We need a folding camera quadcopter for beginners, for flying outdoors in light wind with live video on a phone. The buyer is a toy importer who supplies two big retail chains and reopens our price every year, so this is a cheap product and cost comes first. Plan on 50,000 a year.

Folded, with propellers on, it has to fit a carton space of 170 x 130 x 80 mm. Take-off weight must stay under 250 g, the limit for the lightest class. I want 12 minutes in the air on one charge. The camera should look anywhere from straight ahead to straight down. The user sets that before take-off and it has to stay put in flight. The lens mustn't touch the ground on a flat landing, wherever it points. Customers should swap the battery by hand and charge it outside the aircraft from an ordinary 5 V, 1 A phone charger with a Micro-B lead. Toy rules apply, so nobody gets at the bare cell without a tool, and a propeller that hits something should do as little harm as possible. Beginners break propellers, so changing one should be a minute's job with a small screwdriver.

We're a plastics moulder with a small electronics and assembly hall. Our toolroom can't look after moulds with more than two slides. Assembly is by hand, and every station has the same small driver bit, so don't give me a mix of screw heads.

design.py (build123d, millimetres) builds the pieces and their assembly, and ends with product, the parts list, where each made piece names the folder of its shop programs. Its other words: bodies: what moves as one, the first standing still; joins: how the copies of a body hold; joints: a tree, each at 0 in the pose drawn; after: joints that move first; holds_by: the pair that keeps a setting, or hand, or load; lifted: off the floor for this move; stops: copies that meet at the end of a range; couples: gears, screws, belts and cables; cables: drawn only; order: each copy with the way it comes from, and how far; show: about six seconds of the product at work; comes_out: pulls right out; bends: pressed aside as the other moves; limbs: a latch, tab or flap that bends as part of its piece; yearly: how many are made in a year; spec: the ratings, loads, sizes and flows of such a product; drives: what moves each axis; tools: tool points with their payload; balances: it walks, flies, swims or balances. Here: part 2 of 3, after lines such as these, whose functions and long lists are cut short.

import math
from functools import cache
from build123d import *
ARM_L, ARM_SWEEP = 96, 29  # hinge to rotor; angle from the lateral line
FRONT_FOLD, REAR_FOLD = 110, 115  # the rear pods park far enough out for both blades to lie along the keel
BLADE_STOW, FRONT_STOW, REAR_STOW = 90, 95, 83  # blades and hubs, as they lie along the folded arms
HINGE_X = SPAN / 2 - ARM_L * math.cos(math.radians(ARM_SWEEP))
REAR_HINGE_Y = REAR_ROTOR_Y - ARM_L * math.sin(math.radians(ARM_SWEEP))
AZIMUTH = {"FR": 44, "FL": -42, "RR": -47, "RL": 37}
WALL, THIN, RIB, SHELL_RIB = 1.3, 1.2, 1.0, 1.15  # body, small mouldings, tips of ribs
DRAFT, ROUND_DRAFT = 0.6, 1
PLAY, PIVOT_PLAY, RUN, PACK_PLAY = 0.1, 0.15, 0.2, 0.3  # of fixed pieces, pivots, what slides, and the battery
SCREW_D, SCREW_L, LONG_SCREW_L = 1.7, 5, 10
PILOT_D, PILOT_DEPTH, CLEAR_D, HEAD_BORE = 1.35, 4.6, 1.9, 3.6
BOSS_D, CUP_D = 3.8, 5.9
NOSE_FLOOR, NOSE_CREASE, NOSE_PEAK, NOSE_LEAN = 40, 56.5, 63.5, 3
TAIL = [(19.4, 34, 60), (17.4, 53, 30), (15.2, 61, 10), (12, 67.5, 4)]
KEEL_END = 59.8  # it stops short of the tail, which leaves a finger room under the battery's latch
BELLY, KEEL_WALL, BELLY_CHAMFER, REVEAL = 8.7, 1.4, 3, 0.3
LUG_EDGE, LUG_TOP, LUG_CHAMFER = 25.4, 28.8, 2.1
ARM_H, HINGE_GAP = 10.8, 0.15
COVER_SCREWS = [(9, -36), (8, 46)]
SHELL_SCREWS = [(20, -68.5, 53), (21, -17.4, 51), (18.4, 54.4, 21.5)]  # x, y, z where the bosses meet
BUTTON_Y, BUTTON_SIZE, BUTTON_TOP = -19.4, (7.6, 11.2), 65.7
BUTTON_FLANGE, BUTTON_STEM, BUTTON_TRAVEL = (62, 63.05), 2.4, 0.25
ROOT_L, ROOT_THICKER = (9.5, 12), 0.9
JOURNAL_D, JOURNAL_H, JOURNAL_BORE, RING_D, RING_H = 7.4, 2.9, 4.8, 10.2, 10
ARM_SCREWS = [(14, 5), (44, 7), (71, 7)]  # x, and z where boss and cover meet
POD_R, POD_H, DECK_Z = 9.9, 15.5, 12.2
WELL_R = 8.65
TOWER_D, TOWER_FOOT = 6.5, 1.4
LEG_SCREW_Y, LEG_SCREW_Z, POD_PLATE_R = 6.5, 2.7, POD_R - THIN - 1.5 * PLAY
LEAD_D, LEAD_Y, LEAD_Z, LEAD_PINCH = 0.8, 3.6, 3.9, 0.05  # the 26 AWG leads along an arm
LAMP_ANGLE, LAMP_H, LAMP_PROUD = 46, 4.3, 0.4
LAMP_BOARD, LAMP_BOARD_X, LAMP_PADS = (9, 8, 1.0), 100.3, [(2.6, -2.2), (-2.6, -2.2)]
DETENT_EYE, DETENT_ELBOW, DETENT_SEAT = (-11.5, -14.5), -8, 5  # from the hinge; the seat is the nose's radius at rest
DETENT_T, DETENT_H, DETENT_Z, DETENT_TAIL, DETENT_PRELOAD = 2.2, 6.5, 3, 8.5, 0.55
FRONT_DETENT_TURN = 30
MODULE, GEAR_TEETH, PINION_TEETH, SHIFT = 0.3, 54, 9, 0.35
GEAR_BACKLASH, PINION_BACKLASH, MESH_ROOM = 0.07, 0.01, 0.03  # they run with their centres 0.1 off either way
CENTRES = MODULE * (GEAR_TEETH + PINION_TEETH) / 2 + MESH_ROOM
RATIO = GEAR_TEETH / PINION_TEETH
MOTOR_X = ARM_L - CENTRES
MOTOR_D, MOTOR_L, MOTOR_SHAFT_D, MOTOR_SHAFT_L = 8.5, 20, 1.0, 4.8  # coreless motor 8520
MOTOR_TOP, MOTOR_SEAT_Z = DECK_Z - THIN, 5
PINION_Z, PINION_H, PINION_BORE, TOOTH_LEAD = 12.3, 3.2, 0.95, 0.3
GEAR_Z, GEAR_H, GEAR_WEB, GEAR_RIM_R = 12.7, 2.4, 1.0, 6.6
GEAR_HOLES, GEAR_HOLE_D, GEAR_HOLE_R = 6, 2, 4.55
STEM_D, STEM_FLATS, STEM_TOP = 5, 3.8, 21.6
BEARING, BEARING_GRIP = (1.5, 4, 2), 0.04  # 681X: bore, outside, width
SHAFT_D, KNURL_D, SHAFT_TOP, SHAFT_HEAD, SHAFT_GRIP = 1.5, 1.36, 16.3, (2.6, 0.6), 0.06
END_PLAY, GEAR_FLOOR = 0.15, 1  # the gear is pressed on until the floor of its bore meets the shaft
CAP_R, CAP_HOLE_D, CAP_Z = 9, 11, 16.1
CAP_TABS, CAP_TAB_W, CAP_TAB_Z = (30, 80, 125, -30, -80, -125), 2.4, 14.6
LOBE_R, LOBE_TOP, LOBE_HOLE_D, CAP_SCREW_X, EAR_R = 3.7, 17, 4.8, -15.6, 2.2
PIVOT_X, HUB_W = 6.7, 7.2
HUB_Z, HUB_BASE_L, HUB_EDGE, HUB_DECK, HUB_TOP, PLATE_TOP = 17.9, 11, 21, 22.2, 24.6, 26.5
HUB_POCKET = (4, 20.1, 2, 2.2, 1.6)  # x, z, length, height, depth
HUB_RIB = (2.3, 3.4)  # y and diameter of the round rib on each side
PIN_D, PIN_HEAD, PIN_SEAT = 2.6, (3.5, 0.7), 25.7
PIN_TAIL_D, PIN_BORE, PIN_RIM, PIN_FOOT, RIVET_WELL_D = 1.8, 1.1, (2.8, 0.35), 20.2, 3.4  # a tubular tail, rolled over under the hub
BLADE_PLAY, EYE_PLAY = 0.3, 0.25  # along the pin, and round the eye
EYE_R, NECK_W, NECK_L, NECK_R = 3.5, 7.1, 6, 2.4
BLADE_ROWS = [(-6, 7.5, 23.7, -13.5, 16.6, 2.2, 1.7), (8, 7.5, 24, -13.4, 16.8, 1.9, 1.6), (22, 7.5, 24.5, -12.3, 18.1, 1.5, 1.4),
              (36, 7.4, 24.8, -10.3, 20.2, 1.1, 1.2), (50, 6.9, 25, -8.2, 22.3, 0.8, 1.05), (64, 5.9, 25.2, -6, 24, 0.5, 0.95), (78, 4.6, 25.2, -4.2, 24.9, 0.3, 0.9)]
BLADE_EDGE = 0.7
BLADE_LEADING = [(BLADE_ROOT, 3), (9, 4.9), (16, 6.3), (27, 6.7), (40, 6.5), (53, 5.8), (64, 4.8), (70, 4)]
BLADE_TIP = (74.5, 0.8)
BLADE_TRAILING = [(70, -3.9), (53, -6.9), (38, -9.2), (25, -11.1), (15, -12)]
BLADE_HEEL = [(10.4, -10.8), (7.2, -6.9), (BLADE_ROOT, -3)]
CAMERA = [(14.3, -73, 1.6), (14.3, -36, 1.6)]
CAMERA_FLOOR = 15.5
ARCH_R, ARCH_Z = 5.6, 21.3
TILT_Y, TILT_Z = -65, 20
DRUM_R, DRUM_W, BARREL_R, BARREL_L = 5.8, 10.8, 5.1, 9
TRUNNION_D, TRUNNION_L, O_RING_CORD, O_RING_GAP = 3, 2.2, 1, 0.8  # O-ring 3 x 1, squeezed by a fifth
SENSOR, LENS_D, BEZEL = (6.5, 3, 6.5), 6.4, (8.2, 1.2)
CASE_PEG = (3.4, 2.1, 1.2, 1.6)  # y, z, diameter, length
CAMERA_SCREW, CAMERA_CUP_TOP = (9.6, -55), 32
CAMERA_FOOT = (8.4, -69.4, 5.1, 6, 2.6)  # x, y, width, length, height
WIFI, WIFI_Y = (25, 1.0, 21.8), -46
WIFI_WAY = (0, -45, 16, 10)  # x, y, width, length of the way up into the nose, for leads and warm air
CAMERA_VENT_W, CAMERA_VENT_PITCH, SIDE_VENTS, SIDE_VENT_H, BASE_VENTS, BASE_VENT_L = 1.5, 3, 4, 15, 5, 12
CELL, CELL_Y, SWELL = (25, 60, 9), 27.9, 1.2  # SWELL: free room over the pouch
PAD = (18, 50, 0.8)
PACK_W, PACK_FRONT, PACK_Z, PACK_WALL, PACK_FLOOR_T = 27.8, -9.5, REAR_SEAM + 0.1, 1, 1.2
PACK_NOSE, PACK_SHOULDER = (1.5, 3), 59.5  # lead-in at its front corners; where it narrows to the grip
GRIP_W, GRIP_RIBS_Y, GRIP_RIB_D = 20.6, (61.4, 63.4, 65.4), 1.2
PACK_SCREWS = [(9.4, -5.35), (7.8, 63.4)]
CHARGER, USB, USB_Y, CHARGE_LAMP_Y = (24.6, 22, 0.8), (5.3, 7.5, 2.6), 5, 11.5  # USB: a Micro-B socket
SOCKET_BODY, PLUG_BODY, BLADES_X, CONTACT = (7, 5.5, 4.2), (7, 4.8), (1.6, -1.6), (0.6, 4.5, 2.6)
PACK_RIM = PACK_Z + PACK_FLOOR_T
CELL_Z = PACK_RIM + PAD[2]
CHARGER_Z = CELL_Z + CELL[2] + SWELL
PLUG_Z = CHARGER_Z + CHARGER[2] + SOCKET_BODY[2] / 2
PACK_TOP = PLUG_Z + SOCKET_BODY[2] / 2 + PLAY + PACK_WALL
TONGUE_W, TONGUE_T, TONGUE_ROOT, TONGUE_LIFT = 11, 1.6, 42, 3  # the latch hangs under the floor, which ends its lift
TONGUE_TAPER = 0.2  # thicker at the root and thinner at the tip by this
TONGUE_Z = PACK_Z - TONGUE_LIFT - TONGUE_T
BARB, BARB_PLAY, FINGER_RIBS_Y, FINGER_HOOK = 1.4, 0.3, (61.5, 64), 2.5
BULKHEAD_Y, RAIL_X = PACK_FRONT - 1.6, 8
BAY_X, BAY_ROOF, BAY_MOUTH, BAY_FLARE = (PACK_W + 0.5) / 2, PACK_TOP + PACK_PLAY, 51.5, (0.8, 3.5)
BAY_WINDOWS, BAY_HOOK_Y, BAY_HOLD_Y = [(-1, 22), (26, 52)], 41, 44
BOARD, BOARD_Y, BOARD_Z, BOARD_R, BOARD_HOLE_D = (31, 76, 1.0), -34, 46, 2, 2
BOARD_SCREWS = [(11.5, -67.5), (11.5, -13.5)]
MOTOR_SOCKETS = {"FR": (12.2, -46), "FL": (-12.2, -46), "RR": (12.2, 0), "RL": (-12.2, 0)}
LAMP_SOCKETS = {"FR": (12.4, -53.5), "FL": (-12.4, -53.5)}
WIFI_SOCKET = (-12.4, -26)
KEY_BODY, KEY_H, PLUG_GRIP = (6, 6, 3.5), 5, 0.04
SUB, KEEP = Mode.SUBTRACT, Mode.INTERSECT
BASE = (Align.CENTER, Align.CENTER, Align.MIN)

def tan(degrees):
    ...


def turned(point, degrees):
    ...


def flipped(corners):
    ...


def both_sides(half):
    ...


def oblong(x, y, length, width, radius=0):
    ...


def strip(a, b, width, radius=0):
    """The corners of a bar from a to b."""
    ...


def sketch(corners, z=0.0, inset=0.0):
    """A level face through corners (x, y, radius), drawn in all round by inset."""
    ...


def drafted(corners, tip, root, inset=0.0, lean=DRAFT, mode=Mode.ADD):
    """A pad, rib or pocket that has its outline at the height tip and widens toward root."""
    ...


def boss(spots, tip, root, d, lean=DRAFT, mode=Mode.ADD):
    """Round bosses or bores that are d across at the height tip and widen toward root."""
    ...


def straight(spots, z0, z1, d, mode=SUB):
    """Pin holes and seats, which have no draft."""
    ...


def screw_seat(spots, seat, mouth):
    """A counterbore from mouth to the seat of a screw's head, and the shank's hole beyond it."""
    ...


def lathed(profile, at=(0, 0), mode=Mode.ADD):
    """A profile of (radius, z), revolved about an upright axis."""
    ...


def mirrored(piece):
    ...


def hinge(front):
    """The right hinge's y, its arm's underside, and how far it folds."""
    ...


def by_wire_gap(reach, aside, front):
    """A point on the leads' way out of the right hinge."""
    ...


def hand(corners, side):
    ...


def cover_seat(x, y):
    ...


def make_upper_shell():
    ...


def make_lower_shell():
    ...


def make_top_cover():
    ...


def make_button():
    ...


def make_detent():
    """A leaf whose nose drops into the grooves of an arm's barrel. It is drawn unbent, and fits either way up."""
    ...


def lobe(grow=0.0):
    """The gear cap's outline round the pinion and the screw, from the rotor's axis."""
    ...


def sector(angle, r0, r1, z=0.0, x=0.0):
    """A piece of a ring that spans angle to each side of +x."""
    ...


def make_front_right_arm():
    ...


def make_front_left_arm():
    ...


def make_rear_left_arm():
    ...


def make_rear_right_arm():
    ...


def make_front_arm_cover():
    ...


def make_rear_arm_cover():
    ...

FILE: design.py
@cache
def make_lamp_window():
    inner = POD_R - THIN
    with BuildPart() as window:
        extrude(sector(LAMP_ANGLE, inner, POD_R + LAMP_PROUD), THIN + PLAY, dir=(0, 0, 1))
        loft([sector(LAMP_ANGLE, inner, POD_R + LAMP_PROUD, THIN + PLAY), sector(LAMP_ANGLE - 0.3, inner + 0.05, POD_R + LAMP_PROUD - 0.05, LAMP_H)], ruled=True)
        for side in (1, -1):  # ears that hook behind the pod's wall
            extrude(Rot(0, 0, side * (LAMP_ANGLE + 0.5)) * sector(8.5, inner - 1.2, inner - 0.12, THIN + PLAY), 2.8, dir=(0, 0, 1))
            extrude(Rot(0, 0, side * (LAMP_ANGLE - 4.5)) * sector(3.5, inner - 0.5, inner + 0.5, THIN + PLAY), 2.8, dir=(0, 0, 1))
    return window.part


@cache
def make_lamp_board():
    with BuildPart() as board:
        Box(*LAMP_BOARD, align=BASE)
    return board.part


@cache
def make_gear_cap():
    with BuildPart() as cap:
        drafted(lobe(), DECK_Z, CAP_Z, 0.05)
        straight([(0, 0)], DECK_Z - 1, CAP_Z, 2 * POD_R - 0.1)
        extrude(sketch(lobe(), CAP_Z), LOBE_TOP - CAP_Z)
        lathed([(0, CAP_Z), (CAP_R, CAP_Z), (CAP_R, CAP_Z + 0.85), (CAP_R - 0.6, CAP_Z + THIN), (0, CAP_Z + THIN)])
        for angle in CAP_TABS:
            tab = [(WELL_R + 0.05, CAP_TAB_Z), (POD_R - 0.2, CAP_TAB_Z), (POD_R - 0.2, CAP_Z + 0.3), (CAP_R - 0.1, CAP_Z + 0.8), (WELL_R + 0.05, CAP_Z + 0.8)]
            extrude(Rot(0, 0, angle) * (Plane.XZ * sketch(tab)), CAP_TAB_W / 2, both=True)
        straight([(0, 0)], CAP_Z - 1, CAP_Z + 2, CAP_HOLE_D)
        boss([(-CENTRES, 0)], LOBE_TOP + 1, DECK_Z - 1, LOBE_HOLE_D - 0.15, mode=SUB)
        collar = -CENTRES - LOBE_R
        shoulder = [(-20, DECK_Z + THIN), (collar - 0.4, DECK_Z + THIN), (collar - 0.2, CAP_TAB_Z + 0.6), (-CENTRES - 1.4, LOBE_TOP), (-CENTRES - 1.4, 20), (-20, 20)]
        extrude(Plane.XZ * sketch(shoulder), 6, both=True, mode=SUB)
        straight([(CAP_SCREW_X, 0)], DECK_Z, LOBE_TOP, CLEAR_D)
    return cap.part


# ---- Drive ----
def teeth(count, shift, backlash, z):
    """An involute wheel's section, with a tooth on +x."""
    pitch, involute = MODULE * count / 2, lambda a: math.tan(a) - a
    base, tip, root = pitch * math.cos(math.radians(20)), pitch + MODULE * (1 + shift), pitch - MODULE * (1.25 - shift)
    thick = (MODULE * (math.pi / 2 + 2 * shift * tan(20)) - backlash) / (2 * pitch) + involute(math.radians(20))
    half = lambda r: math.degrees(thick - involute(math.acos(min(base / r, 1))))
    start, edges = max(base, root), []
    flank = [start, 0.6 * start + 0.4 * tip, tip]
    for k in range(count):
        at = lambda r, side, step=0: turned((r, 0, z), 360 * (k + step) / count + side * half(r))
        edges += [Edge.make_three_point_arc(*(at(r, -1) for r in flank)), Edge.make_line(at(tip, -1), at(tip, 1)), Edge.make_three_point_arc(*(at(r, 1) for r in flank[::-1]))]
        gap = [at(start, 1), *([at(root, 1), at(root, -1, 1)] if root < base else []), at(start, -1, 1)]
        edges += [Edge.make_line(a, b) for a, b in zip(gap, gap[1:])]
    return Face(Wire(edges))


def tooth_lead(count, shift, z, way):
    """Bevels the teeth's ends at the face z, so that they slide into mesh."""
    tip = MODULE * (count / 2 + 1 + shift)
    lathed([(tip - 2 * MODULE - 0.1, z - 0.05 * way), (tip + 0.1, z - 0.05 * way), (tip + 0.1, z + (TOOTH_LEAD + 0.05) * way)], mode=SUB)


@cache
def make_spur_gear():
    top, bore = GEAR_Z + GEAR_H, (KNURL_D - SHAFT_GRIP) / 2
    with BuildPart() as gear:
        extrude(teeth(GEAR_TEETH, -SHIFT, GEAR_BACKLASH, GEAR_Z), GEAR_H, dir=(0, 0, 1))
        for face, web in ((GEAR_Z, GEAR_Z + (GEAR_H - GEAR_WEB) / 2), (top, top - (GEAR_H - GEAR_WEB) / 2)):
            lathed([(STEM_D / 2, face), (GEAR_RIM_R + 0.1, face), (GEAR_RIM_R, web), (STEM_D / 2 + 0.1, web)], mode=SUB)
        with Locations((0, 0, top)), PolarLocations(GEAR_HOLE_R, GEAR_HOLES):
            Hole(GEAR_HOLE_D / 2)
        r = STEM_D / 2
        lathed([(0, top), (r, top), (r - 0.07, STEM_TOP - 0.3), (r - 0.35, STEM_TOP), (0, STEM_TOP)])
        for side in (1, -1):  # the flats that drive the hub
            drafted(oblong(0, side * (STEM_FLATS / 2 + 1), 6, 2), HUB_Z - 0.3, STEM_TOP + 1, mode=SUB)
        straight([(0, 0)], DECK_Z + END_PLAY, GEAR_Z, 3.1, Mode.ADD)
        lathed([(0, DECK_Z), (bore + 0.2, DECK_Z), (bore, DECK_Z + 0.45), (bore, SHAFT_TOP), (0, SHAFT_TOP)], mode=SUB)
        straight([(0, 0)], SHAFT_TOP + GEAR_FLOOR, STEM_TOP, PILOT_D)
        tooth_lead(GEAR_TEETH, -SHIFT, GEAR_Z, 1)
    return gear.part


@cache
def make_pinion():
    with BuildPart() as pinion:
        extrude(teeth(PINION_TEETH, SHIFT, PINION_BACKLASH, 0), PINION_H, dir=(0, 0, 1))
        tooth_lead(PINION_TEETH, SHIFT, PINION_H, -1)
        r = PINION_BORE / 2
        lathed([(0, 0), (r + 0.12, 0), (r, 0.3), (r, PINION_H), (0, PINION_H)], mode=SUB)
    return pinion.part


def shaft_profile():
    r, head_r, head_z = SHAFT_D / 2, SHAFT_HEAD[0] / 2, TOWER_FOOT - SHAFT_HEAD[1]
    return [(0, head_z), (head_r - 0.2, head_z), (head_r, head_z + 0.2), (head_r, TOWER_FOOT), (r, TOWER_FOOT), (r, DECK_Z),
            (KNURL_D / 2, DECK_Z + 0.2), (KNURL_D / 2, SHAFT_TOP - 0.3), (KNURL_D / 2 - 0.15, SHAFT_TOP), (0, SHAFT_TOP)]


@cache
def make_rotor_shaft():
    """Its head takes the lift under the lower bearing; its top is knurled for the gear."""
    with BuildPart() as shaft:
        lathed(shaft_profile())
    return shaft.part


@cache
def make_bearing_inner():
    with BuildPart() as ring:
        Cylinder(1.15, BEARING[2], align=BASE)
        Hole(BEARING[0] / 2)
    return ring.part


@cache
def make_bearing_outer():
    r, width = BEARING[1] / 2, BEARING[2]
    with BuildPart() as ring:
        lathed([(1.18, 0.15), (1.68, 0.15), (1.68, 0), (r, 0), (r, width), (1.68, width), (1.68, width - 0.15), (1.18, width - 0.15)])
    return ring.part


@cache
def make_motor_can():
    r = MOTOR_D / 2
    with BuildPart() as can:
        lathed([(0, -MOTOR_L), (r - 0.2, -MOTOR_L), (r, 0.2 - MOTOR_L), (r, -0.3), (r - 0.3, 0), (1.4, 0), (1.4, 0.5), (0, 0.5)])
        straight([(0, 0)], 1, 2 - MOTOR_L, MOTOR_SHAFT_D + 0.06)
    return can.part


@cache
def make_motor_rotor():
    r = MOTOR_SHAFT_D / 2
    with BuildPart() as shaft:
        lathed([(0, 2.1 - MOTOR_L), (r, 2.1 - MOTOR_L), (r, MOTOR_SHAFT_L - 0.15), (r - 0.15, MOTOR_SHAFT_L), (0, MOTOR_SHAFT_L)])
    return shaft.part


# ---- Propeller ----
HUB = oblong(0, 0, 2 * PIVOT_X + HUB_W, HUB_W, HUB_W / 2 - 0.05)
PIVOTS, HUB_RIBS = [(PIVOT_X, 0), (-PIVOT_X, 0)], [(0, HUB_RIB[0]), (0, -HUB_RIB[0])]


def hub_pockets(side, reach=3.0):
    x, z, length, height, depth = HUB_POCKET
    with BuildPart() as pockets:
        for at in (x, -x):
            extrude(Plane.XZ.offset(-side * (HUB_W / 2 - depth)) * sketch(oblong(at, z, length, height, 0.4)), reach, dir=(0, side, 0))
    return pockets.part


@cache
def make_hub():
    foot = oblong(0, 0, HUB_BASE_L, HUB_W - 0.2, HUB_W / 2 - 0.15)
    with BuildPart() as hub:
        loft([sketch(foot, HUB_Z), sketch(foot, HUB_Z + 0.9, -0.04), sketch(HUB, HUB_EDGE), sketch(HUB, HUB_DECK, 0.03)], ruled=True)
        drafted(oblong(0, 0, 2 * (PIVOT_X - EYE_R - EYE_PLAY), HUB_W - 0.16), HUB_TOP, HUB_DECK - 0.2)  # its corners stop the blades
        for end in (HUB_Z, HUB_TOP):
            boss(HUB_RIBS, end, HUB_EDGE, HUB_RIB[1] - 2 * abs(end - HUB_EDGE) * tan(DRAFT))
        with BuildPart(mode=SUB):
            boss([(0, 0)], STEM_TOP, HUB_Z - 0.5, STEM_D - 0.05)
            drafted(oblong(0, 0, 7, STEM_FLATS), STEM_TOP, HUB_Z - 0.5, mode=KEEP)
        screw_seat([(0, 0)], STEM_TOP + THIN, HUB_TOP + 1)
        straight(PIVOTS, HUB_Z, HUB_DECK, PIN_TAIL_D + 0.05)
        boss(PIVOTS, PIN_FOOT, HUB_Z, RIVET_WELL_D, mode=SUB)
        for side in (1, -1):
            add(hub_pockets(side), mode=SUB)
    return hub.part


@cache
def make_hub_plate():
    with BuildPart() as plate:
        extrude(sketch(HUB, HUB_TOP, 0.1), PLATE_TOP - HUB_TOP)
        fillet(plate.edges().group_by(Axis.Z)[-1], 0.3)
        straight(HUB_RIBS, HUB_TOP, PLATE_TOP, HUB_RIB[1] - 0.1, Mode.ADD)
        with Locations((0, 0, PLATE_TOP)):
            Hole(2.15)
            with Locations(*PIVOTS):
                CounterBoreHole((PIN_D + 0.05) / 2, PIN_HEAD[0] / 2 + 0.5, PLATE_TOP - PIN_SEAT)
        for i in (1, -1):
            for j in (1, -1):
                extrude(sketch([(i * 1.9, j * 2.9), (i * 4.6, j * 2.9), (i * 3.3, j * 1.3)], PLATE_TOP - 0.6), 1, mode=SUB)
    return plate.part


def pin_profile(rolled=True):
    """A shoulder rivet. Its shoulder stands on the hub and sets the blade's play; its tail is rolled over under the hub."""
    r, head_r, top, tail, bore = PIN_D / 2, PIN_HEAD[0] / 2, PIN_SEAT + PIN_HEAD[1], PIN_TAIL_D / 2, PIN_BORE / 2
    rim, thick = PIN_RIM[0] / 2, PIN_RIM[1]
    end = PIN_FOOT - thick * (1 if rolled else (rim**2 - bore**2) / (tail**2 - bore**2))
    foot = [(rim, end), (rim, PIN_FOOT), (tail, PIN_FOOT)] if rolled else [(tail, end)]
    return [(0, PIN_FOOT + 0.3), (bore, PIN_FOOT), (bore, end), *foot, (tail, HUB_DECK), (r - 0.1, HUB_DECK), (r, HUB_DECK + 0.1),
            (r, PIN_SEAT), (head_r, PIN_SEAT), (head_r, top - 0.2), (head_r - 0.2, top), (0, top)]


@cache
def make_blade_pin():
    with BuildPart() as pin:
        lathed(pin_profile())
    return pin.part


def camber_line(row, lift=0.0):
    """Three points across the blade: on its middle surface, or with lift 1 or -1 on its back or face."""
    x, y0, z0, y1, z1, camber, thick = row
    return [(x, y0, z0 + lift * BLADE_EDGE / 2), (x, (y0 + y1) / 2, (z0 + z1) / 2 + camber + lift * thick / 2), (x, y1, z1 + lift * BLADE_EDGE / 2)]


def aerofoil(row):
    back, face = camber_line(row, 1), camber_line(row, -1)[::-1]
    return Face(Wire([Edge.make_spline(back), Edge.make_line(back[2], face[0]), Edge.make_spline(face), Edge.make_line(face[2], back[0])]))


@cache
def make_blade_a():
    """Turns anticlockwise, seen from above."""
    with BuildPart() as blade:
        loft([aerofoil(row) for row in BLADE_ROWS])
        with BuildSketch(Plane.XY.offset(HUB_Z - 5)):
            with BuildLine():
                leading = Spline(*BLADE_LEADING)
                trailing = Spline(*BLADE_TRAILING)
                Spline(leading @ 1, BLADE_TIP, trailing @ 0, tangents=(leading % 1, trailing % 0))
                heel = Spline(trailing @ 1, *BLADE_HEEL, tangents=(trailing % 1, (-0.6, 0.8)))
                Line(heel @ 1, leading @ 0)
            make_face()
        extrude(amount=20, mode=KEEP)
        neck = [(-EYE_R, -NECK_W / 2, EYE_R), (NECK_L, -NECK_W / 2, NECK_R), (NECK_L, NECK_W / 2, NECK_R), (-EYE_R, NECK_W / 2, EYE_R)]
        extrude(sketch(neck, HUB_DECK + BLADE_PLAY / 2), HUB_TOP - HUB_DECK - BLADE_PLAY)
        straight([(0, 0)], HUB_DECK, HUB_TOP, PIN_D + RUN)
    return blade.part


def make_blade_b():
    return mirrored(make_blade_a())


# ---- Camera ----
CHEEK_X = DRUM_W / 2 + O_RING_GAP + THIN / 2


def camera_arch():
    with BuildPart() as arch:
        with BuildSketch(Plane.XZ.offset(-CAMERA[0][1] + 1)):
            with BuildLine():
                Polyline((-ARCH_R, ARCH_Z), (-ARCH_R - 0.15, CAMERA_FLOOR), (ARCH_R + 0.15, CAMERA_FLOOR), (ARCH_R, ARCH_Z))
                ThreePointArc((ARCH_R, ARCH_Z), (0, ARCH_Z + ARCH_R), (-ARCH_R, ARCH_Z))
            make_face()
        extrude(amount=2.45, dir=(0, 1, 0))
    return arch.part


def camera_vents():
    """Slots in both sides of the housing, abreast of the Wi-Fi board."""
    with BuildPart() as slots:
        for k in range(SIDE_VENTS):
            slot = oblong(CAMERA[0][0] - 0.8, WIFI_WAY[1] + (k - (SIDE_VENTS - 1) / 2) * CAMERA_VENT_PITCH, 2.6, CAMERA_VENT_W - 0.2)
            for side in (1, -1):
                drafted(hand(slot, side), CAMERA_FLOOR + THIN + SIDE_VENT_H, CAMERA_FLOOR)
    return slots.part


def trunnion_bore():
    with Locations((0, TILT_Y, TILT_Z)):
        Cylinder((TRUNNION_D + RUN) / 2, 2 * CHEEK_X + 2, rotation=(0, 90, 0), mode=SUB)


def wifi_slots(x, tip, root):
    """Two pairs of ribs that hold an edge of the Wi-Fi board."""
    for face in (1, -1):
        rib = oblong(x, WIFI_Y + face * ((WIFI[1] + RIB) / 2 + PLAY), 2.2, RIB)
        drafted(rib, tip, root)
        drafted(flipped(rib), tip, root)


@cache
def make_camera_housing():
    plan, rim, roof = both_sides(CAMERA), CAMERA_FLOOR + THIN, NOSE_FLOOR - THIN
    lean, columns = (NOSE_FLOOR - rim) * tan(DRAFT), both_sides([CAMERA_SCREW])
    with BuildPart() as housing:
        drafted(plan, NOSE_FLOOR, rim, lean)
        drafted(plan, roof, rim, lean + THIN, mode=SUB)
        add(camera_arch(), mode=SUB)
        add(camera_vents(), mode=SUB)
        boss(columns, CAMERA_CUP_TOP, roof + 0.5, BOSS_D)
        for side in (1, -1):
            drafted(oblong(side * CHEEK_X, TILT_Y - 1.5, THIN, 11), TILT_Z, roof + 0.5)
        wifi_slots(12.3, roof - 3.5, roof + 0.5)
        drafted(oblong(0, TILT_Y - 5.7, RIB, 2.4), TILT_Z + BARREL_R + 0.02, roof + 0.5)  # stops the lens when level
        trunnion_bore()
        straight(columns, CAMERA_CUP_TOP, NOSE_FLOOR, PILOT_D)
        extrude(sketch(oblong(*WIFI_WAY, 1.5), roof - 0.5), THIN + 1, mode=SUB)
    return housing.part


@cache
def make_camera_base():
    plan, top, columns = both_sides(CAMERA), CAMERA_FLOOR + THIN, both_sides([CAMERA_SCREW])
    x, y, width, length, height = CAMERA_FOOT
    with BuildPart() as base:
        loft([sketch(plan, CAMERA_FLOOR, 0.8), sketch(plan, top - 0.3, 0.02), sketch(plan, top)], ruled=True)
        for side in (1, -1):
            drafted(oblong(side * CHEEK_X, TILT_Y, THIN, 8), TILT_Z, top - 0.5)
            foot = oblong(side * x, y, width, length, 0.8)
            loft([sketch(foot, CAMERA_FLOOR - height, 0.5), sketch(foot, CAMERA_FLOOR - height + 0.6, 0.05), sketch(foot, CAMERA_FLOOR + 0.2)], ruled=True)
            drafted(oblong(side * (x + 0.7), y, 1.4, length - 2.6), CAMERA_FLOOR - height + THIN, top + 0.1, mode=SUB)
        drafted(oblong(0, CAMERA[1][1] - THIN - PLAY - RIB / 2 - 0.05, 20, RIB), top + 1.2, top - 0.5)  # locating lip
        trunnion_bore()
        slot_end = TILT_Y + BARREL_R + 0.02  # stops the lens when it looks down
        extrude(sketch(oblong(0, slot_end - 10, 2 * ARCH_R + 0.2, 20), CAMERA_FLOOR - 1), THIN + 2, mode=SUB)
        for k in range(BASE_VENTS):
            vent = oblong((k - (BASE_VENTS - 1) / 2) * CAMERA_VENT_PITCH, WIFI_WAY[1], CAMERA_VENT_W, BASE_VENT_L, 0.7)
            extrude(sketch(vent, CAMERA_FLOOR - 1), THIN + 2, mode=SUB)
        wifi_slots(10, top + 2.5, top - 0.5)
        boss(columns, CAMERA_CUP_TOP, top - 0.5, CUP_D)
        screw_seat(columns, CAMERA_CUP_TOP - THIN, CAMERA_FLOOR - 0.5)
    return base.part


@cache
def make_lens_case():
    """One half, with its trunnion along z and the lens toward -y; the other is the same, turned over."""
    y, x, d, length = CASE_PEG
    half = DRUM_W / 2
    with BuildPart() as case:
        Cylinder(BARREL_R, BARREL_L, rotation=(90, 0, 0), align=BASE)
        split(bisect_by=Plane.XY)
        lathed([(0, 0), (DRUM_R, 0), (DRUM_R - 0.1, half - 0.4), (DRUM_R - 0.5, half), (TRUNNION_D / 2, half), (TRUNNION_D / 2, half + TRUNNION_L - 0.3),
                (TRUNNION_D / 2 - 0.3, half + TRUNNION_L), (0, half + TRUNNION_L)])
        drafted(oblong(0, 0, SENSOR[0] + 0.05, SENSOR[1] + 0.05), SENSOR[2] / 2 + 0.05, -1, mode=SUB)
        Cylinder(LENS_D / 2 + 0.03, BARREL_L, rotation=(90, 0, 0), align=BASE, mode=SUB)
        with Locations((0, BEZEL[1] - BARREL_L + PLAY, 0)):
            Cylinder(BEZEL[0] / 2 + 0.05, 2, rotation=(90, 0, 0), align=BASE, mode=SUB)
        drafted(oblong(0, DRUM_R - 2, 1.1, 6), 2.6, -1, mode=SUB)  # the ribbon's way out
        straight([(x, y)], 0, -length, d - PLAY, Mode.ADD)
        straight([(-x, y)], 0, length + 0.3, d)
    return case.part


@cache
def make_image_module():
    front = -BARREL_L + 0.1
    with BuildPart() as module:
        Box(*SENSOR)
        Cylinder(LENS_D / 2, -front, rotation=(90, 0, 0), align=BASE)
        with Locations((0, front + BEZEL[1] - 0.05, 0)):
            Cylinder(BEZEL[0] / 2, BEZEL[1] - 0.05, rotation=(90, 0, 0), align=BASE)
        with Locations((0, front + 0.9, 0)):
            Cone(2.3, 3.4, 0.9, rotation=(90, 0, 0), align=BASE, mode=SUB)
    return module.part


@cache
def make_lens():
    with BuildPart() as lens:
        with BuildSketch(Plane.XY):
            with BuildLine():
                Polyline((0, -0.8), (0, 0), (2.2, 0), (2.2, -0.15))
                RadiusArc((2.2, -0.15), (0, -0.8), 4.1)
            make_face()
        revolve(axis=Axis.Y)
    return lens.part


@cache
def make_o_ring():
    with BuildPart() as ring:
        Torus((TRUNNION_D + O_RING_CORD) / 2, O_RING_CORD / 2)
    return ring.part


@cache
def make_wifi_board():
    with BuildPart() as board:
        Box(*WIFI)
        with Locations((0, -1.2, 3)):
            Box(16, 1.4, 12)  # screening can
        with Locations((0, -1.2, -7)):
            Box(9, 1.4, 3)  # ribbon socket
        with Locations((0, 2, 2)):
            Box(7, 3, 4.5)  # socket of the supply lead
    return board.part


# ---- Battery ----
def pack_plan():
    """A lead-in at the front, and at the rear a grip with parallel sides."""
    half, grip = PACK_W / 2, GRIP_W / 2
    return both_sides([(half - PACK_NOSE[0], PACK_FRONT, 1.8), (half, PACK_FRONT + PACK_NOSE[1], 3), (half, PACK_SHOULDER, 1.6), (grip, PACK_SHOULDER, 0.5), (grip, TAIL[-1][1], 1.8)])


def contact_window(reach=2.0):
    with BuildPart() as window:
        extrude(Plane.XZ.offset(-PACK_FRONT - PACK_WALL - 0.3) * sketch(oblong(0, PLUG_Z, 5.4, CONTACT[2] + 0.8, 0.4)), reach, dir=(0, -1, 0))
    return window.part


def charging_windows(reach=2.0):
    """For the Micro-B plug, and the lamp beside it."""
    z, wall = CHARGER_Z + CHARGER[2] + USB[2] / 2, Plane.YZ.offset(PACK_W / 2 - PACK_WALL - 0.3)
    with BuildPart() as windows:
        extrude(wall * sketch(oblong(USB_Y, z, USB[1] + 0.6, USB[2] + 0.6, 0.6)), reach, dir=(1, 0, 0))
        extrude(wall * sketch(oblong(CHARGE_LAMP_Y, z - 0.5, 1.4, 1.4, 0.5)), reach, dir=(1, 0, 0))
    return windows.part


@cache
def make_battery_case():
    plan, roof = pack_plan(), PACK_TOP - PACK_WALL
    lean = lambda z: (z - PACK_RIM) * tan(DRAFT)
    with BuildPart() as case:
        loft([sketch(plan, PACK_RIM), sketch(plan, PACK_TOP - 0.8, lean(PACK_TOP)), sketch(plan, PACK_TOP, lean(PACK_TOP) + 0.7)], ruled=True)
        for y in GRIP_RIBS_Y:
            boss(both_sides([(GRIP_W / 2, y)]), roof, PACK_RIM, GRIP_RIB_D - 0.2)
        drafted(plan, roof, PACK_RIM, lean(PACK_TOP) + PACK_WALL + 0.04, mode=SUB)
        for screw, foot in zip(PACK_SCREWS, (CHARGER_Z + CHARGER[2], PACK_RIM)):
            boss(both_sides([screw]), foot, roof + 0.2, BOSS_D - 0.2)
            straight(both_sides([screw]), foot, min(foot + PILOT_DEPTH, roof), PILOT_D)
        drafted(oblong(0, PACK_FRONT + PACK_WALL + CHARGER[1] - 1, 14, RIB), CHARGER_Z + CHARGER[2], roof + 0.2)  # steadies the charging board
        add(contact_window(), mode=SUB)
        add(charging_windows(), mode=SUB)
    return case.part


BARB_Y = KEEL_END - REVEAL - KEEL_WALL - BARB_PLAY - 0.05


@cache
def make_battery_floor():
    plan, end, half = pack_plan(), TAIL[-1][1], TONGUE_W / 2
    cups, tongue_top = both_sides(PACK_SCREWS[:1]), TONGUE_Z + TONGUE_T
    with BuildPart() as floor:
        loft([sketch(plan, PACK_Z, 0.4), sketch(plan, PACK_Z + 0.5), sketch(plan, PACK_RIM)], ruled=True)
        boss(cups, CHARGER_Z, PACK_RIM - 0.5, CUP_D - 0.2)  # they clamp the charging board, and keep the cell from sliding forward
        screw_seat(cups, CHARGER_Z - PACK_WALL, PACK_Z - 0.5)
        straight(both_sides(PACK_SCREWS[1:]), PACK_Z, PACK_RIM, CLEAR_D)
        for side in (1, -1):
            drafted(oblong(side * (PACK_W / 2 - PACK_WALL - 0.65), CELL_Y, RIB, CELL[1] - 4), CELL_Z, PACK_RIM - 0.5)  # locates the case
        with BuildPart():  # two keels carry the latch's root, and lead it into the shell's notch
            for side in (1, -1):
                drafted(strip((side * (half - RIB / 2), 0), (side * (half - RIB / 2), TONGUE_ROOT), RIB), TONGUE_Z, PACK_Z + 0.2)
            drafted(oblong(0, TONGUE_ROOT - TONGUE_T / 2, TONGUE_W, TONGUE_T), TONGUE_Z, PACK_Z + 0.2)
            extrude(Plane.YZ * sketch([(-1, PACK_Z), (-1, TONGUE_Z - 1), (TONGUE_ROOT - 6, TONGUE_Z - 1)]), TONGUE_W, both=True, mode=SUB)
        barb = [(BARB_Y - 3.4, TONGUE_Z), (BARB_Y - 0.5, TONGUE_Z - BARB), (BARB_Y, TONGUE_Z - BARB), (BARB_Y, TONGUE_Z)]
        ribs = [(y + dy, TONGUE_Z - dz) for y in FINGER_RIBS_Y for dy, dz in ((-0.5, 0), (-0.3, 0.6), (0.3, 0.6), (0.5, 0))]
        hook = [(end - 1.5, TONGUE_Z), (end - 1.3, TONGUE_Z - FINGER_HOOK, 0.4), (end - 0.05, TONGUE_Z - FINGER_HOOK, 0.4), (end, tongue_top - TONGUE_TAPER)]
        root = [(TONGUE_ROOT + 0.6, tongue_top + TONGUE_TAPER), (TONGUE_ROOT - 0.5, tongue_top + 1.3), (TONGUE_ROOT - 0.5, TONGUE_Z)]
        extrude(Plane.YZ * sketch([*barb, *ribs, *hook, *root]), half, both=True)
    return floor.part

@cache
def make_battery_bay():
    """A tunnel that guides the pack from door to plug, and keeps the rear arms' leads out of its way."""
    front, mouth, (flare, run) = BULKHEAD_Y + 1.2, BAY_MOUTH, BAY_FLARE
    inner = BAY_X - (BAY_ROOF - PACK_Z) * tan(DRAFT)
    outer, top, (x, y) = inner + PACK_WALL, BAY_ROOF + PACK_WALL, BOARD_SCREWS[1]
    with BuildPart() as bay:
        drafted(both_sides([(outer, front), (outer, mouth - run), (outer + flare / 2, mouth)]), top, PACK_Z)
        drafted(both_sides([(inner, front - 2), (inner, mouth - run), (inner + flare, mouth + 0.2), (inner + flare, mouth + 2)]), BAY_ROOF, PACK_Z, mode=SUB)
        extrude(sketch(both_sides([(outer - 0.2, mouth - 1), (13.2, 60, 5), (10.4, 65.5, 2)]), BAY_ROOF), PACK_WALL)
        extrude(Plane.YZ * sketch([(63.5, BAY_ROOF), (66, BAY_ROOF), (66, BAY_ROOF + 0.55)]), BAY_X, both=True, mode=SUB)  # lead-in
        for y0, y1 in BAY_WINDOWS:
            extrude(sketch(oblong(0, (y0 + y1) / 2, 20, y1 - y0, 3), BAY_ROOF), PACK_WALL, mode=SUB)
        for side in (1, -1):
            extrude(sketch(strip((side * x, y - 2.3), (side * x, front + 2), 4.6, 1.5), BAY_ROOF), PACK_WALL)
            hook = BAY_X + PACK_WALL + RIB + 0.6
            drafted(strip((side * (BAY_X + 0.3), BAY_HOOK_Y), (side * (hook + RIB / 2 + PLAY), BAY_HOOK_Y), 3.2), PACK_Z + THIN, PACK_Z)
            drafted(oblong(side * hook, BAY_HOOK_Y, RIB, 3), LUG_TOP - WALL - RUN, PACK_Z + 0.5)  # a hook for the leads
        boss(both_sides([(x, y)]), BOARD_Z, BAY_ROOF + 0.5, BOSS_D + 0.2)  # the flight board's rear posts
        straight(both_sides([(x, y)]), BAY_ROOF, BOARD_Z, CLEAR_D)
        extrude(sketch(oblong(0, front, PLUG_BODY[0] + 4, 2 * (CONTACT[1] + 1), 1), BAY_ROOF), PACK_WALL, mode=SUB)  # lets the plug down
    return bay.part


@cache
def make_cell():
    with BuildPart() as cell:
        Box(*CELL, align=BASE)
        fillet(cell.edges().filter_by(Axis.Y).group_by(Axis.Z)[-1], 1.5)
    return cell.part


@cache
def make_cell_pad():
    with BuildPart() as pad:
        Box(*PAD, align=BASE)
    return pad.part


@cache
def make_charging_board():
    front, half, top = PACK_FRONT + PACK_WALL + 0.3, CHARGER[0] / 2, CHARGER_Z + CHARGER[2]
    with BuildPart() as board:
        extrude(sketch(both_sides([(half - 1, front), (half, front + 2), (half, front + CHARGER[1])]), CHARGER_Z), CHARGER[2])
        straight(both_sides(PACK_SCREWS[:1]), CHARGER_Z, top, CLEAR_D)
        with Locations((half + 0.3 - USB[0] / 2, USB_Y, top)):
            Box(*USB, align=BASE)
            with Locations((1, 0, (USB[2] - 1.85) / 2)):
                Box(USB[0], 6.9, 1.85, align=BASE, mode=SUB)
        with Locations((half - 0.9, CHARGE_LAMP_Y, top)):
            Box(0.8, 1.6, 0.8, align=BASE)  # lamp
        with Locations((-7, 4, top), (0, 4, top)):
            Box(5, 6, 1.5, align=BASE)  # charger, and the protection's switches
    return board.part


@cache
def make_battery_socket():
    with BuildPart() as socket:
        with Locations((0, PACK_WALL + 0.3 + SOCKET_BODY[1] / 2, 0)):
            Box(*SOCKET_BODY)
        with Locations(*[(x, CONTACT[1] / 2, 0) for x in BLADES_X]):
            Box(CONTACT[0] + 0.04, CONTACT[1] + 0.6, CONTACT[2] + 0.4, mode=SUB)
    return socket.part


@cache
def make_battery_plug():
    """It hangs under the flight board, and its flanges drop over the bulkhead, which takes the pack's push and pull."""
    width, length = PLUG_BODY
    with BuildPart() as plug:
        with Locations((0, -length / 2, -2.5)):
            Box(width, length, BOARD_Z - PLUG_Z + 2.5, align=BASE)
        with Locations((0, -0.42, 0), (0, -2.78, 0)):
            Box(width + 2.6, 0.84, 5)
        with Locations(*[(x, CONTACT[1] / 2, 0) for x in BLADES_X]):
            Box(*CONTACT)
    return plug.part


# ---- Flight board and what stands on it ----
@cache
def make_flight_board():
    with BuildPart() as board:
        extrude(sketch(oblong(0, 0, *BOARD[:2], BOARD_R)), BOARD[2])
        with Locations(*[(x, y - BOARD_Y, BOARD[2]) for x, y in both_sides(BOARD_SCREWS)]):
            Hole(BOARD_HOLE_D / 2)
    return board.part


@cache
def make_key_body():
    with BuildPart() as key:
        Box(*KEY_BODY, align=BASE)
        straight([(0, 0)], 1.5, KEY_BODY[2], 3.56)
    return key.part


@cache
def make_key_plunger():
    with BuildPart() as plunger:
        straight([(0, 0)], 1.5 + BUTTON_TRAVEL, KEY_H, 3.5, Mode.ADD)
    return plunger.part


def socket(length, width, height):
    with BuildPart() as shroud:
        Box(width, length, height, align=BASE)
        with Locations((0, 0, 1.5)):
            Box(width - 1, length - 1, height, align=BASE, mode=SUB)
        with Locations((width / 2, 0, 2.5)):
            Box(1.4, 1.1, height, align=BASE, mode=SUB)  # keyway
    return shroud.part


def plug(length, width, height):
    with BuildPart() as housing:
        with Locations((0, 0, 1.5)):
            Box(width - 1 + PLUG_GRIP, length - 1, height - 1.5, align=BASE)
        with Locations((0, 0, height)):
            Box(width - 0.4, length, 1.2, align=BASE)
        with Locations((width / 2 - 0.5, 0, 2.6)):
            Box(0.8, 1, height - 2.6, align=BASE)  # key
    return housing.part


BT2, PICO2, PICO4 = (5.6, 3.6, 5.5), (4.25, 3.2, 4.2), (6.75, 3.2, 4.2)  # BT2.0, Molex PicoBlade: length, width, height
BT_PITCH, PICO_PITCH = 2, 1.25


@cache
def make_screw(length):
    r, head = SCREW_D / 2, 1.6
    with BuildPart() as screw:
        lathed([(0, -length), (0.15, -length), (r, 1.36 - length), (r, 0), (head, 0), (head, 0.8), (1.1, 1.4), (0, 1.4)])
        with Locations((0, 0, 0.7)):
            Box(1.7, 0.4, 1, align=BASE, mode=SUB)
            Box(0.4, 1.7, 1, align=BASE, mode=SUB)
    return screw.part


# ---- Places ----
CORNERS = ("FR", "FL", "RR", "RL")
FRONTS = CORNERS[:2]
SIDE = {c: 1 if c[1] == "R" else -1 for c in CORNERS}
HAND = {"FR": 1, "FL": -1, "RR": -1, "RL": 1}  # 1: folds anticlockwise, and its rotor turns clockwise
HEADING = {"FR": -ARM_SWEEP, "FL": 180 + ARM_SWEEP, "RR": ARM_SWEEP, "RL": 180 - ARM_SWEEP}
ARM = {c: Pos(SIDE[c] * HINGE_X, *hinge(c in FRONTS)[:2]) * Rot(0, 0, HEADING[c]) for c in CORNERS}
POD = {c: ARM[c] * Pos(ARM_L, 0, 0) for c in CORNERS}
ROTOR = {c: POD[c] * Rot(0, 0, AZIMUTH[c] - HEADING[c]) for c in CORNERS}
MOTOR = {c: ARM[c] * Pos(MOTOR_X, 0, MOTOR_TOP) for c in CORNERS}
PINION = {c: ARM[c] * Pos(MOTOR_X, 0, PINION_Z) * Rot(0, 0, 180 / PINION_TEETH - RATIO * (AZIMUTH[c] - HEADING[c])) for c in CORNERS}
BLADE = {c: [ROTOR[c] * Rot(0, 0, a) * Pos(PIVOT_X, 0, 0) for a in (0, 180)] for c in CORNERS}
DETENT = {c: Pos(SIDE[c] * HINGE_X, hinge(c in FRONTS)[0], hinge(c in FRONTS)[1] + DETENT_Z + DETENT_H / 2)
          * Rot(0, 90 - 90 * SIDE[c], 0) * Rot(0, 0, FRONT_DETENT_TURN * (c in FRONTS)) for c in CORNERS}
BEARINGS = [POD[c] * Pos(0, 0, z) for c in CORNERS for z in (TOWER_FOOT, DECK_Z - BEARING[2])]
LAMP = {c: ARM[c] * Plane((LAMP_BOARD_X, 0, THIN + LAMP_BOARD[1] / 2), (0, 1, 0), (1, 0, 0)).location for c in FRONTS}
EYE = Pos(0, TILT_Y, TILT_Z)
UP = Rot(180, 0, 0)  # a screw that goes in from below
ON_BOARD = Pos(0, 0, BOARD_Z + BOARD[2])
MOTOR_SOCKET = {c: ON_BOARD * Pos(*MOTOR_SOCKETS[c]) * Rot(0, 0, 0 if c in FRONTS else 180) for c in CORNERS}

if __name__ == "__main__":
    screw, long_screw = make_screw(SCREW_L), make_screw(LONG_SCREW_L)
    blade_a, blade_b = make_blade_a(), make_blade_b()
    motor_socket, motor_plug, lamp_socket, lamp_plug = socket(*BT2), plug(*BT2), socket(*PICO2), plug(*PICO2)
    assembly = Compound(children=[
        Pos() * make_lower_shell(),  # Lower shell-1
        Pos() * make_upper_shell(),  # Upper shell-1
        Pos() * make_top_cover(),  # Top cover-1
        Pos(0, BUTTON_Y, 0) * make_button(),  # Button-1
        *[Pos(x, y, z - WALL) * UP * screw for x, y, z in both_sides(SHELL_SCREWS)],  # Shell screw
        *[Pos(x, y, cover_seat(x, y) - WALL) * UP * screw for x, y in both_sides(COVER_SCREWS)],  # Cover screw
        *[DETENT[c] * make_detent() for c in CORNERS],  # Detent
        *[Pos((DETENT[c] * Pos(*DETENT_EYE)).position) * Pos(0, 0, DETENT_H / 2) * long_screw for c in CORNERS],  # Detent screw
        ARM["FR"] * make_front_right_arm(),  # Front right arm-1
        ARM["FL"] * make_front_left_arm(),  # Front left arm-1
        ARM["RR"] * make_rear_right_arm(),  # Rear right arm-1
        ARM["RL"] * make_rear_left_arm(),  # Rear left arm-1
        *[ARM[c] * make_front_arm_cover() for c in FRONTS],  # Front arm cover
        *[ARM[c] * make_rear_arm_cover() for c in CORNERS[2:]],  # Rear arm cover
        *[ARM[c] * Pos(x, 0, z - THIN) * UP * screw for c in CORNERS for x, z in ARM_SCREWS],  # Arm screw
        *[POD[c] * Pos(0, side * LEG_SCREW_Y, LEG_SCREW_Z - THIN) * UP * screw for c in FRONTS for side in (1, -1)],  # Leg screw
        *[POD[c] * make_lamp_window() for c in FRONTS],  # Lamp window
        *[LAMP[c] * make_lamp_board() for c in FRONTS],  # Lamp board
        *[POD[c] * make_gear_cap() for c in CORNERS],  # Gear cap
        *[POD[c] * Pos(CAP_SCREW_X, 0, DECK_Z + THIN) * screw for c in CORNERS],  # Cap screw
        *[MOTOR[c] * make_motor_can() for c in CORNERS],  # Motor can
        *[MOTOR[c] * make_motor_rotor() for c in CORNERS],  # Motor rotor
        *[PINION[c] * make_pinion() for c in CORNERS],  # Pinion
        *[place * make_bearing_outer() for place in BEARINGS],  # Bearing outer ring
        *[place * make_bearing_inner() for place in BEARINGS],  # Bearing inner ring
        *[ROTOR[c] * make_rotor_shaft() for c in CORNERS],  # Rotor shaft
        *[ROTOR[c] * make_spur_gear() for c in CORNERS],  # Spur gear
        *[ROTOR[c] * make_hub() for c in CORNERS],  # Hub
        *[ROTOR[c] * make_hub_plate() for c in CORNERS],  # Hub plate
        *[ROTOR[c] * Pos(0, 0, STEM_TOP + THIN) * screw for c in CORNERS],  # Hub screw
        *[place * make_blade_pin() for c in CORNERS for place in BLADE[c]],  # Blade pin
        *[place * blade_a for c in CORNERS if HAND[c] < 0 for place in BLADE[c]],  # Blade A
        *[place * blade_b for c in CORNERS if HAND[c] > 0 for place in BLADE[c]],  # Blade B
        Pos() * make_camera_housing(),  # Camera housing-1
        Pos() * make_camera_base(),  # Camera base-1
        *[Pos(x, y, NOSE_FLOOR + WALL) * screw for x, y in both_sides([CAMERA_SCREW])],  # Housing screw
        *[Pos(x, y, CAMERA_CUP_TOP - THIN) * UP * screw for x, y in both_sides([CAMERA_SCREW])],  # Base screw
        *[EYE * Rot(0, 90 * side, 0) * make_lens_case() for side in (1, -1)],  # Lens case
        EYE * make_image_module(),  # Image module-1
        EYE * Pos(0, 1 - BARREL_L, 0) * make_lens(),  # Lens-1
        *[EYE * Pos(side * (DRUM_W + O_RING_GAP) / 2, 0, 0) * Rot(0, 90, 0) * make_o_ring() for side in (1, -1)],  # O-ring
        Pos(0, WIFI_Y, CAMERA_FLOOR + THIN + WIFI[2] / 2) * make_wifi_board(),  # Wi-Fi board-1
        Pos(0, BOARD_Y, BOARD_Z) * make_flight_board(),  # Flight board-1
        *[ON_BOARD * Pos(x, y) * screw for x, y in both_sides(BOARD_SCREWS[:1])],  # Board screw
        *[ON_BOARD * Pos(x, y) * long_screw for x, y in both_sides(BOARD_SCREWS[1:])],  # Bay screw
        Pos() * make_battery_bay(),  # Battery bay-1
        ON_BOARD * Pos(0, BUTTON_Y) * make_key_body(),  # Power key-1
        ON_BOARD * Pos(0, BUTTON_Y) * make_key_plunger(),  # Key plunger-1
        *[MOTOR_SOCKET[c] * motor_socket for c in CORNERS],  # Motor socket
        *[MOTOR_SOCKET[c] * motor_plug for c in CORNERS],  # Motor plug
        *[ON_BOARD * Pos(*LAMP_SOCKETS[c]) * lamp_socket for c in FRONTS],  # Lamp socket
        *[ON_BOARD * Pos(*LAMP_SOCKETS[c]) * lamp_plug for c in FRONTS],  # Lamp plug
        ON_BOARD * Pos(*WIFI_SOCKET) * socket(*PICO4),  # Camera socket-1
        ON_BOARD * Pos(*WIFI_SOCKET) * plug(*PICO4),  # Camera plug-1
        Pos(0, PACK_FRONT, PLUG_Z) * make_battery_plug(),  # Battery plug-1
        Pos(0, PACK_FRONT, PLUG_Z) * make_battery_socket(),  # Battery socket-1
        Pos() * make_battery_case(),  # Battery case-1
        Pos() * make_battery_floor(),  # Battery floor-1
        Pos(0, CELL_Y, CELL_Z) * make_cell(),  # Cell-1
        Pos(0, CELL_Y, PACK_RIM) * make_cell_pad(),  # Cell pad-1
        Pos() * make_charging_board(),  # Charging board-1
        *[Pos(x, y, z) * UP * screw for at, z in zip(PACK_SCREWS, (CHARGER_Z - PACK_WALL, PACK_Z)) for x, y in both_sides([at])],  # Pack screw
    ])


# ---- Product ----
GREY, DARK = "#4b4b4d plastic", "#2c2c2e plastic"
NUMBER = {c: k + 1 for k, c in enumerate(CORNERS)}
ARM_PIECE = {"FR": "Front right arm", "FL": "Front left arm", "RR": "Rear right arm", "RL": "Rear left arm"}
UPRIGHT, DOWN = [0, 0, 1], [0, 0, -1]
FLIGHT = 1080
MOTOR_NAME = "coreless brushed DC motor 8520, 3.7 V 10 W, 17000 rpm/V, 0.34 ohm, with 26 AWG FEP leads"


def spot(place, *point):
    return [round(v, 3) for v in (place * Pos(*point)).position]


def made(name, material="ABS", finish=GREY, **more):
    return {name: {"folder": name.lower().replace(" ", "_"), "material": material, "finish": finish, **more}}


def bought(names, what, **more):
    return {name: {"bought": what, **more} for name in names}


def copies(name, count, first=1):
    return [f"{name}-{k}" for k in range(first, first + count)]


def of(corner, name, each=1):
    """The copies of a piece that belong to one arm."""
    return copies(name, each, (NUMBER[corner] - 1) * each + 1)


def arm_of(corner):
    return ARM_PIECE[corner] + "-1"


def cover_of(corner):
    return f"{'Front' if corner in FRONTS else 'Rear'} arm cover-{2 - NUMBER[corner] % 2}"


def blades_of(corner):
    return copies("Blade B" if HAND[corner] > 0 else "Blade A", 2, 1 if corner in FRONTS else 3)


def lamp_of(corner):
    return [*of(corner, "Lamp board"), *of(corner, "Lamp window")] if corner in FRONTS else []


def cover_screws(corner):
    return of(corner, "Arm screw", 3) + (of(corner, "Leg screw", 2) if corner in FRONTS else [])


def swung_out(corner):
    """The propeller along its arm with both blades turned away from the body, ready to fold."""
    return {f"rotor {corner}": -HAND[corner] * ((HEADING[corner] - AZIMUTH[corner] + 180) % 360 - 180),
            f"blade {corner}1": -BLADE_STOW * HAND[corner], f"blade {corner}2": BLADE_STOW * HAND[corner]}


def stowed(corner):
    """The hub across its folded arm, with both blades along it."""
    pose = swung_out(corner)
    return {**pose, f"rotor {corner}": pose[f"rotor {corner}"] + (FRONT_STOW if corner in FRONTS else REAR_STOW)}


def after_flight(pose, corners):
    return {joint: at + FLIGHT * joint.startswith("rotor") for c in corners for joint, at in pose(c).items()}


def before_folding(corner):
    """A front arm folds over the rear one of its side."""
    rear = "R" + corner[1]
    return {**swung_out(corner), **({**stowed(rear), f"fold {rear}": REAR_FOLD} if corner in FRONTS else {})}


def lead(d, colour, *legs):
    """A wire through corners that are rounded to its bend radius; each leg is (body, place, points)."""
    stops = [(body, (place * Pos(*point)).position) for body, place, points in legs for point in points]
    ways = [(b[1] - a[1]).normalized() for a, b in zip(stops, stops[1:])]
    through = [(*stops[0], ways[0])]
    for (body, point), a, b in zip(stops[1:], ways, ways[1:]):
        reach = max(3.25 * d * tan(a.get_angle(b) / 2), 0.5)
        through += [(body, point - a * reach, a), (body, point + b * reach, b)]
    through.append((*stops[-1], ways[-1]))
    return {"d": d, "finish": f"{colour} plastic", "through": [[body, [round(v, 2) for v in point], [round(v, 3) for v in way]] for body, point, way in through]}


def arm_lead(c, pole, lamp, colour):
    """From under the motor or behind the lamp, along the arm, up through the journal and to its plug on the board."""
    front, side = c in FRONTS, SIDE[c]
    y, z, _ = hinge(front)
    floor, riser, lane = (-10.45, 81.85, 2.3 if lamp else 1.45) if front else (-9.95, 81.3, 0.5)
    level, row = LEAD_Z + LEAD_D * lamp, LEAD_D / 2 + 0.05
    pad = (pole * LAMP_PADS[0][0], THIN + LAMP_BOARD[1] / 2 + LAMP_PADS[0][1])
    start = [(LAMP_BOARD_X, *pad), (97.6, pole * 3, pad[1]), (97.6, pole * lane, floor)] if lamp else [(MOTOR_X + 3, pole * lane, MOTOR_TOP - MOTOR_L - 0.3), (MOTOR_X, pole * lane, floor)]
    rise = (0.9 * lamp, pole * row)
    in_arm = [*start, (riser, pole * lane, floor), (riser - 0.6 * front, pole * lane, level), (77.4, pole * lane, level), (73.6, pole * LEAD_Y, level),
              (ROOT_L[1] + 1.5, pole * LEAD_Y, level), (*rise, level + 1.9)]
    over, hub = z + ARM_H + JOURNAL_H + 0.9 + 0.85 * lamp, spot(ARM[c], *rise, 0)[:2]
    aside = -pole * row * side
    way = lambda reach: (side * by_wire_gap(reach, aside, front)[0], by_wire_gap(reach, aside, front)[1], over)
    px, py = (LAMP_SOCKETS if lamp else MOTOR_SOCKETS)[c]
    py += -pole * PICO_PITCH / 2 if lamp else pole * side * BT_PITCH / 2
    plug_top = BOARD_Z + BOARD[2] + (PICO2 if lamp else BT2)[2] + 1.2
    if front:
        in_body = [way(10.5), (px, py, over + 0.4 * pole * lamp)]
    else:
        track, low, up = side * (BAY_X + PACK_WALL + 0.55), over + 0.45 * pole * side, 7 + 0.5 * pole * side
        in_body = [way(6), (track, REAR_HINGE_Y - 4, low), (track, up, low), (track, up, plug_top + 3.5), (px, py, plug_top + 3.5)]
    return lead(LEAD_D, colour, (f"arm {c}", ARM[c], in_arm), ("frame", Pos(), [(*hub, over), *in_body, (px, py, plug_top)]))


def wifi_lead(aside, colour):
    """From the Wi-Fi board up into the body, round the flight board's edge and down to its plug."""
    x, y = WIFI_SOCKET[0], WIFI_SOCKET[1] + aside
    return lead(0.6, colour, ("frame", Pos(), [(aside, WIFI_Y + 2, 31.9), (aside, WIFI_Y + 2, 43.6), (-17, y + 3, 43.6), (-17, y + 3, 56), (x, y, 56), (x, y, 52.4)]))


def arm_steps(c):
    inner, outer = of(c, "Bearing inner ring", 2), of(c, "Bearing outer ring", 2)
    below, above = lambda put, travel=30: {"put": put, "from": DOWN, "travel": travel}, lambda put: {"put": put, "from": UPRIGHT, "travel": 20}
    return [
        {"group": f"motor {c}", "steps": [{"put": [*of(c, "Motor can"), *of(c, "Motor rotor")]}, above(of(c, "Pinion"))]},
        {"group": f"arm {c}", "steps": [
            {"put": [arm_of(c)]}, below([outer[0], inner[0]]), above([outer[1], inner[1]]), below(of(c, "Rotor shaft")), above(of(c, "Spur gear")),
            below([f"@motor {c}"]), *[below([copy]) for copy in lamp_of(c)], below([cover_of(c)]), below(cover_screws(c)),
            above(of(c, "Gear cap")), above(of(c, "Cap screw"))]},
        {"group": f"propeller {c}", "steps": [{"put": of(c, "Hub")}, above(blades_of(c)), above(of(c, "Hub plate")), above(of(c, "Blade pin", 2))]},
    ]


def step(put, way=UPRIGHT, travel=40):
    return {"put": put, "from": way, "travel": travel}


product = {
    "name": "Folding camera quadcopter",
    "yearly": 50000,
    "pieces": {
        **made("Lower shell"), **made("Upper shell"), **made("Top cover", finish="#5c5c5f plastic"), **made("Button", finish="#5c5c5f plastic"),
        **made("Detent", "acetal (POM)", "black plastic", flexible=True),
        **made("Front right arm"), **made("Front left arm"), **made("Rear right arm"), **made("Rear left arm"),
        **made("Front arm cover"), **made("Rear arm cover"), **made("Gear cap", finish=DARK),
        **made("Lamp window", "PC", "white plastic"), **made("Lamp board", "FR4", "green plastic"),
        **made("Pinion", "PA6", "white plastic"), **made("Spur gear", "acetal (POM)", "black plastic"),
        **made("Rotor shaft", "stainless steel 420", "stainless steel"),
        **made("Hub"), **made("Hub plate"), **made("Blade pin", "cold-heading steel C10C", "blackened steel", set=True),
        **made("Blade A", "PP", "#626265 plastic"), **made("Blade B", "PP", "#626265 plastic"),
        **made("Camera housing"), **made("Camera base"), **made("Lens case", finish=DARK),
        **made("Battery case"), **made("Battery floor"), **made("Battery bay"), **made("Flight board", "FR4", "green plastic"),
        **bought(["Shell screw", "Cover screw", "Arm screw", "Leg screw", "Cap screw", "Hub screw", "Housing screw", "Base screw", "Board screw", "Pack screw"], f"TAPPING {SCREW_D}x{SCREW_L}", finish="blackened steel"),
        **bought(["Detent screw", "Bay screw"], f"TAPPING {SCREW_D}x{LONG_SCREW_L}", finish="blackened steel"),
        **bought(["Motor can"], MOTOR_NAME, material="steel", finish="chrome", grams=5.7),
        **bought(["Motor rotor"], MOTOR_NAME, material="steel", finish="steel", grams=0.14),
        **bought(["Bearing outer ring"], "ball bearing 681X ZZ, 1.5 x 4 x 2", material="steel", finish="steel", grams=0.09),
        **bought(["Bearing inner ring"], "ball bearing 681X ZZ, 1.5 x 4 x 2", material="steel", finish="steel", grams=0.03),
        **bought(["Image module"], "720p camera module with lens and ribbon", material="plastic", finish="chrome", grams=0.6),
        **bought(["Lens"], "720p camera module with lens and ribbon", material="glass", finish="#141428 plastic", grams=0.02),
        **bought(["O-ring"], f"ORING {TRUNNION_D}x{O_RING_CORD}"),
        **bought(["Wi-Fi board"], "2.4 GHz Wi-Fi video module, 3.7 V 1 W", material="FR4", finish="green plastic", grams=2.8),
        **bought(["Power key"], "tactile switch 6 x 6 x 5, 12 V 50 mA, 2.6 N", material="plastic", finish="black plastic", grams=0.2),
        **bought(["Key plunger"], "tactile switch 6 x 6 x 5, 12 V 50 mA, 2.6 N", material="plastic", finish="black plastic", grams=0.04),
        **bought(["Motor socket"], "BT2.0 keyed board socket, 2 pins, 9 A", material="plastic", finish="white plastic", grams=0.15),
        **bought(["Motor plug"], "BT2.0 keyed plug, 2 contacts, 9 A", material="plastic", finish="white plastic", grams=0.15),
        **bought(["Lamp socket"], "PicoBlade header 53047, 2 pins", material="plastic", finish="white plastic", grams=0.05),
        **bought(["Lamp plug"], "PicoBlade plug 51021, 2 contacts", material="plastic", finish="white plastic", grams=0.04),
        **bought(["Camera socket"], "PicoBlade header 53047, 4 pins", material="plastic", finish="white plastic", grams=0.08),
        **bought(["Camera plug"], "PicoBlade plug 51021, 4 contacts", material="plastic", finish="white plastic", grams=0.07),
        **bought(["Battery plug"], "two-blade battery connector, male, right-angle board mount, 15 A", material="plastic", finish="black plastic", grams=0.8),
        **bought(["Battery socket"], "two-blade battery connector, female, board mount, 15 A", material="plastic", finish="black plastic", grams=0.4),
        **bought(["Cell"], "LiPo pouch cell 902560, 3.7 V 1300 mAh 25C, with tabs", material="aluminium", finish="aluminium", grams=28),
        **bought(["Charging board"], "1S protection and charging module, 3.7 V 20 A, USB Micro-B inlet 5 V 1 A, with thermistor and lamp", material="FR4", finish="green plastic", grams=1.4),
        **bought(["Cell pad"], "double-sided foam tape 18 x 50 x 0.8", material="foam", finish="black rubber", grams=0.1),
    },
    "bodies": {
        "frame": ["Lower shell-1"],
        **{f"arm {c}": [arm_of(c), cover_of(c), *cover_screws(c), *lamp_of(c), *of(c, "Gear cap"), *of(c, "Cap screw"), *of(c, "Motor can"), *of(c, "Bearing outer ring", 2)] for c in CORNERS},
        **{f"motor {c}": [*of(c, "Motor rotor"), *of(c, "Pinion")] for c in CORNERS},
        **{f"rotor {c}": [*of(c, "Spur gear"), *of(c, "Rotor shaft"), *of(c, "Bearing inner ring", 2), *of(c, "Hub"), *of(c, "Hub plate"), *of(c, "Hub screw"), *of(c, "Blade pin", 2)] for c in CORNERS},
        **{f"blade {c}{k + 1}": [blade] for c in CORNERS for k, blade in enumerate(blades_of(c))},
        "camera": [*copies("Lens case", 2), "Image module-1", "Lens-1", *copies("O-ring", 2)],
        "button": ["Button-1", "Key plunger-1"],
        "battery": ["Battery case-1", "Battery floor-1", "Cell-1", "Cell pad-1", "Charging board-1", "Battery socket-1", *copies("Pack screw", 4)],
    },
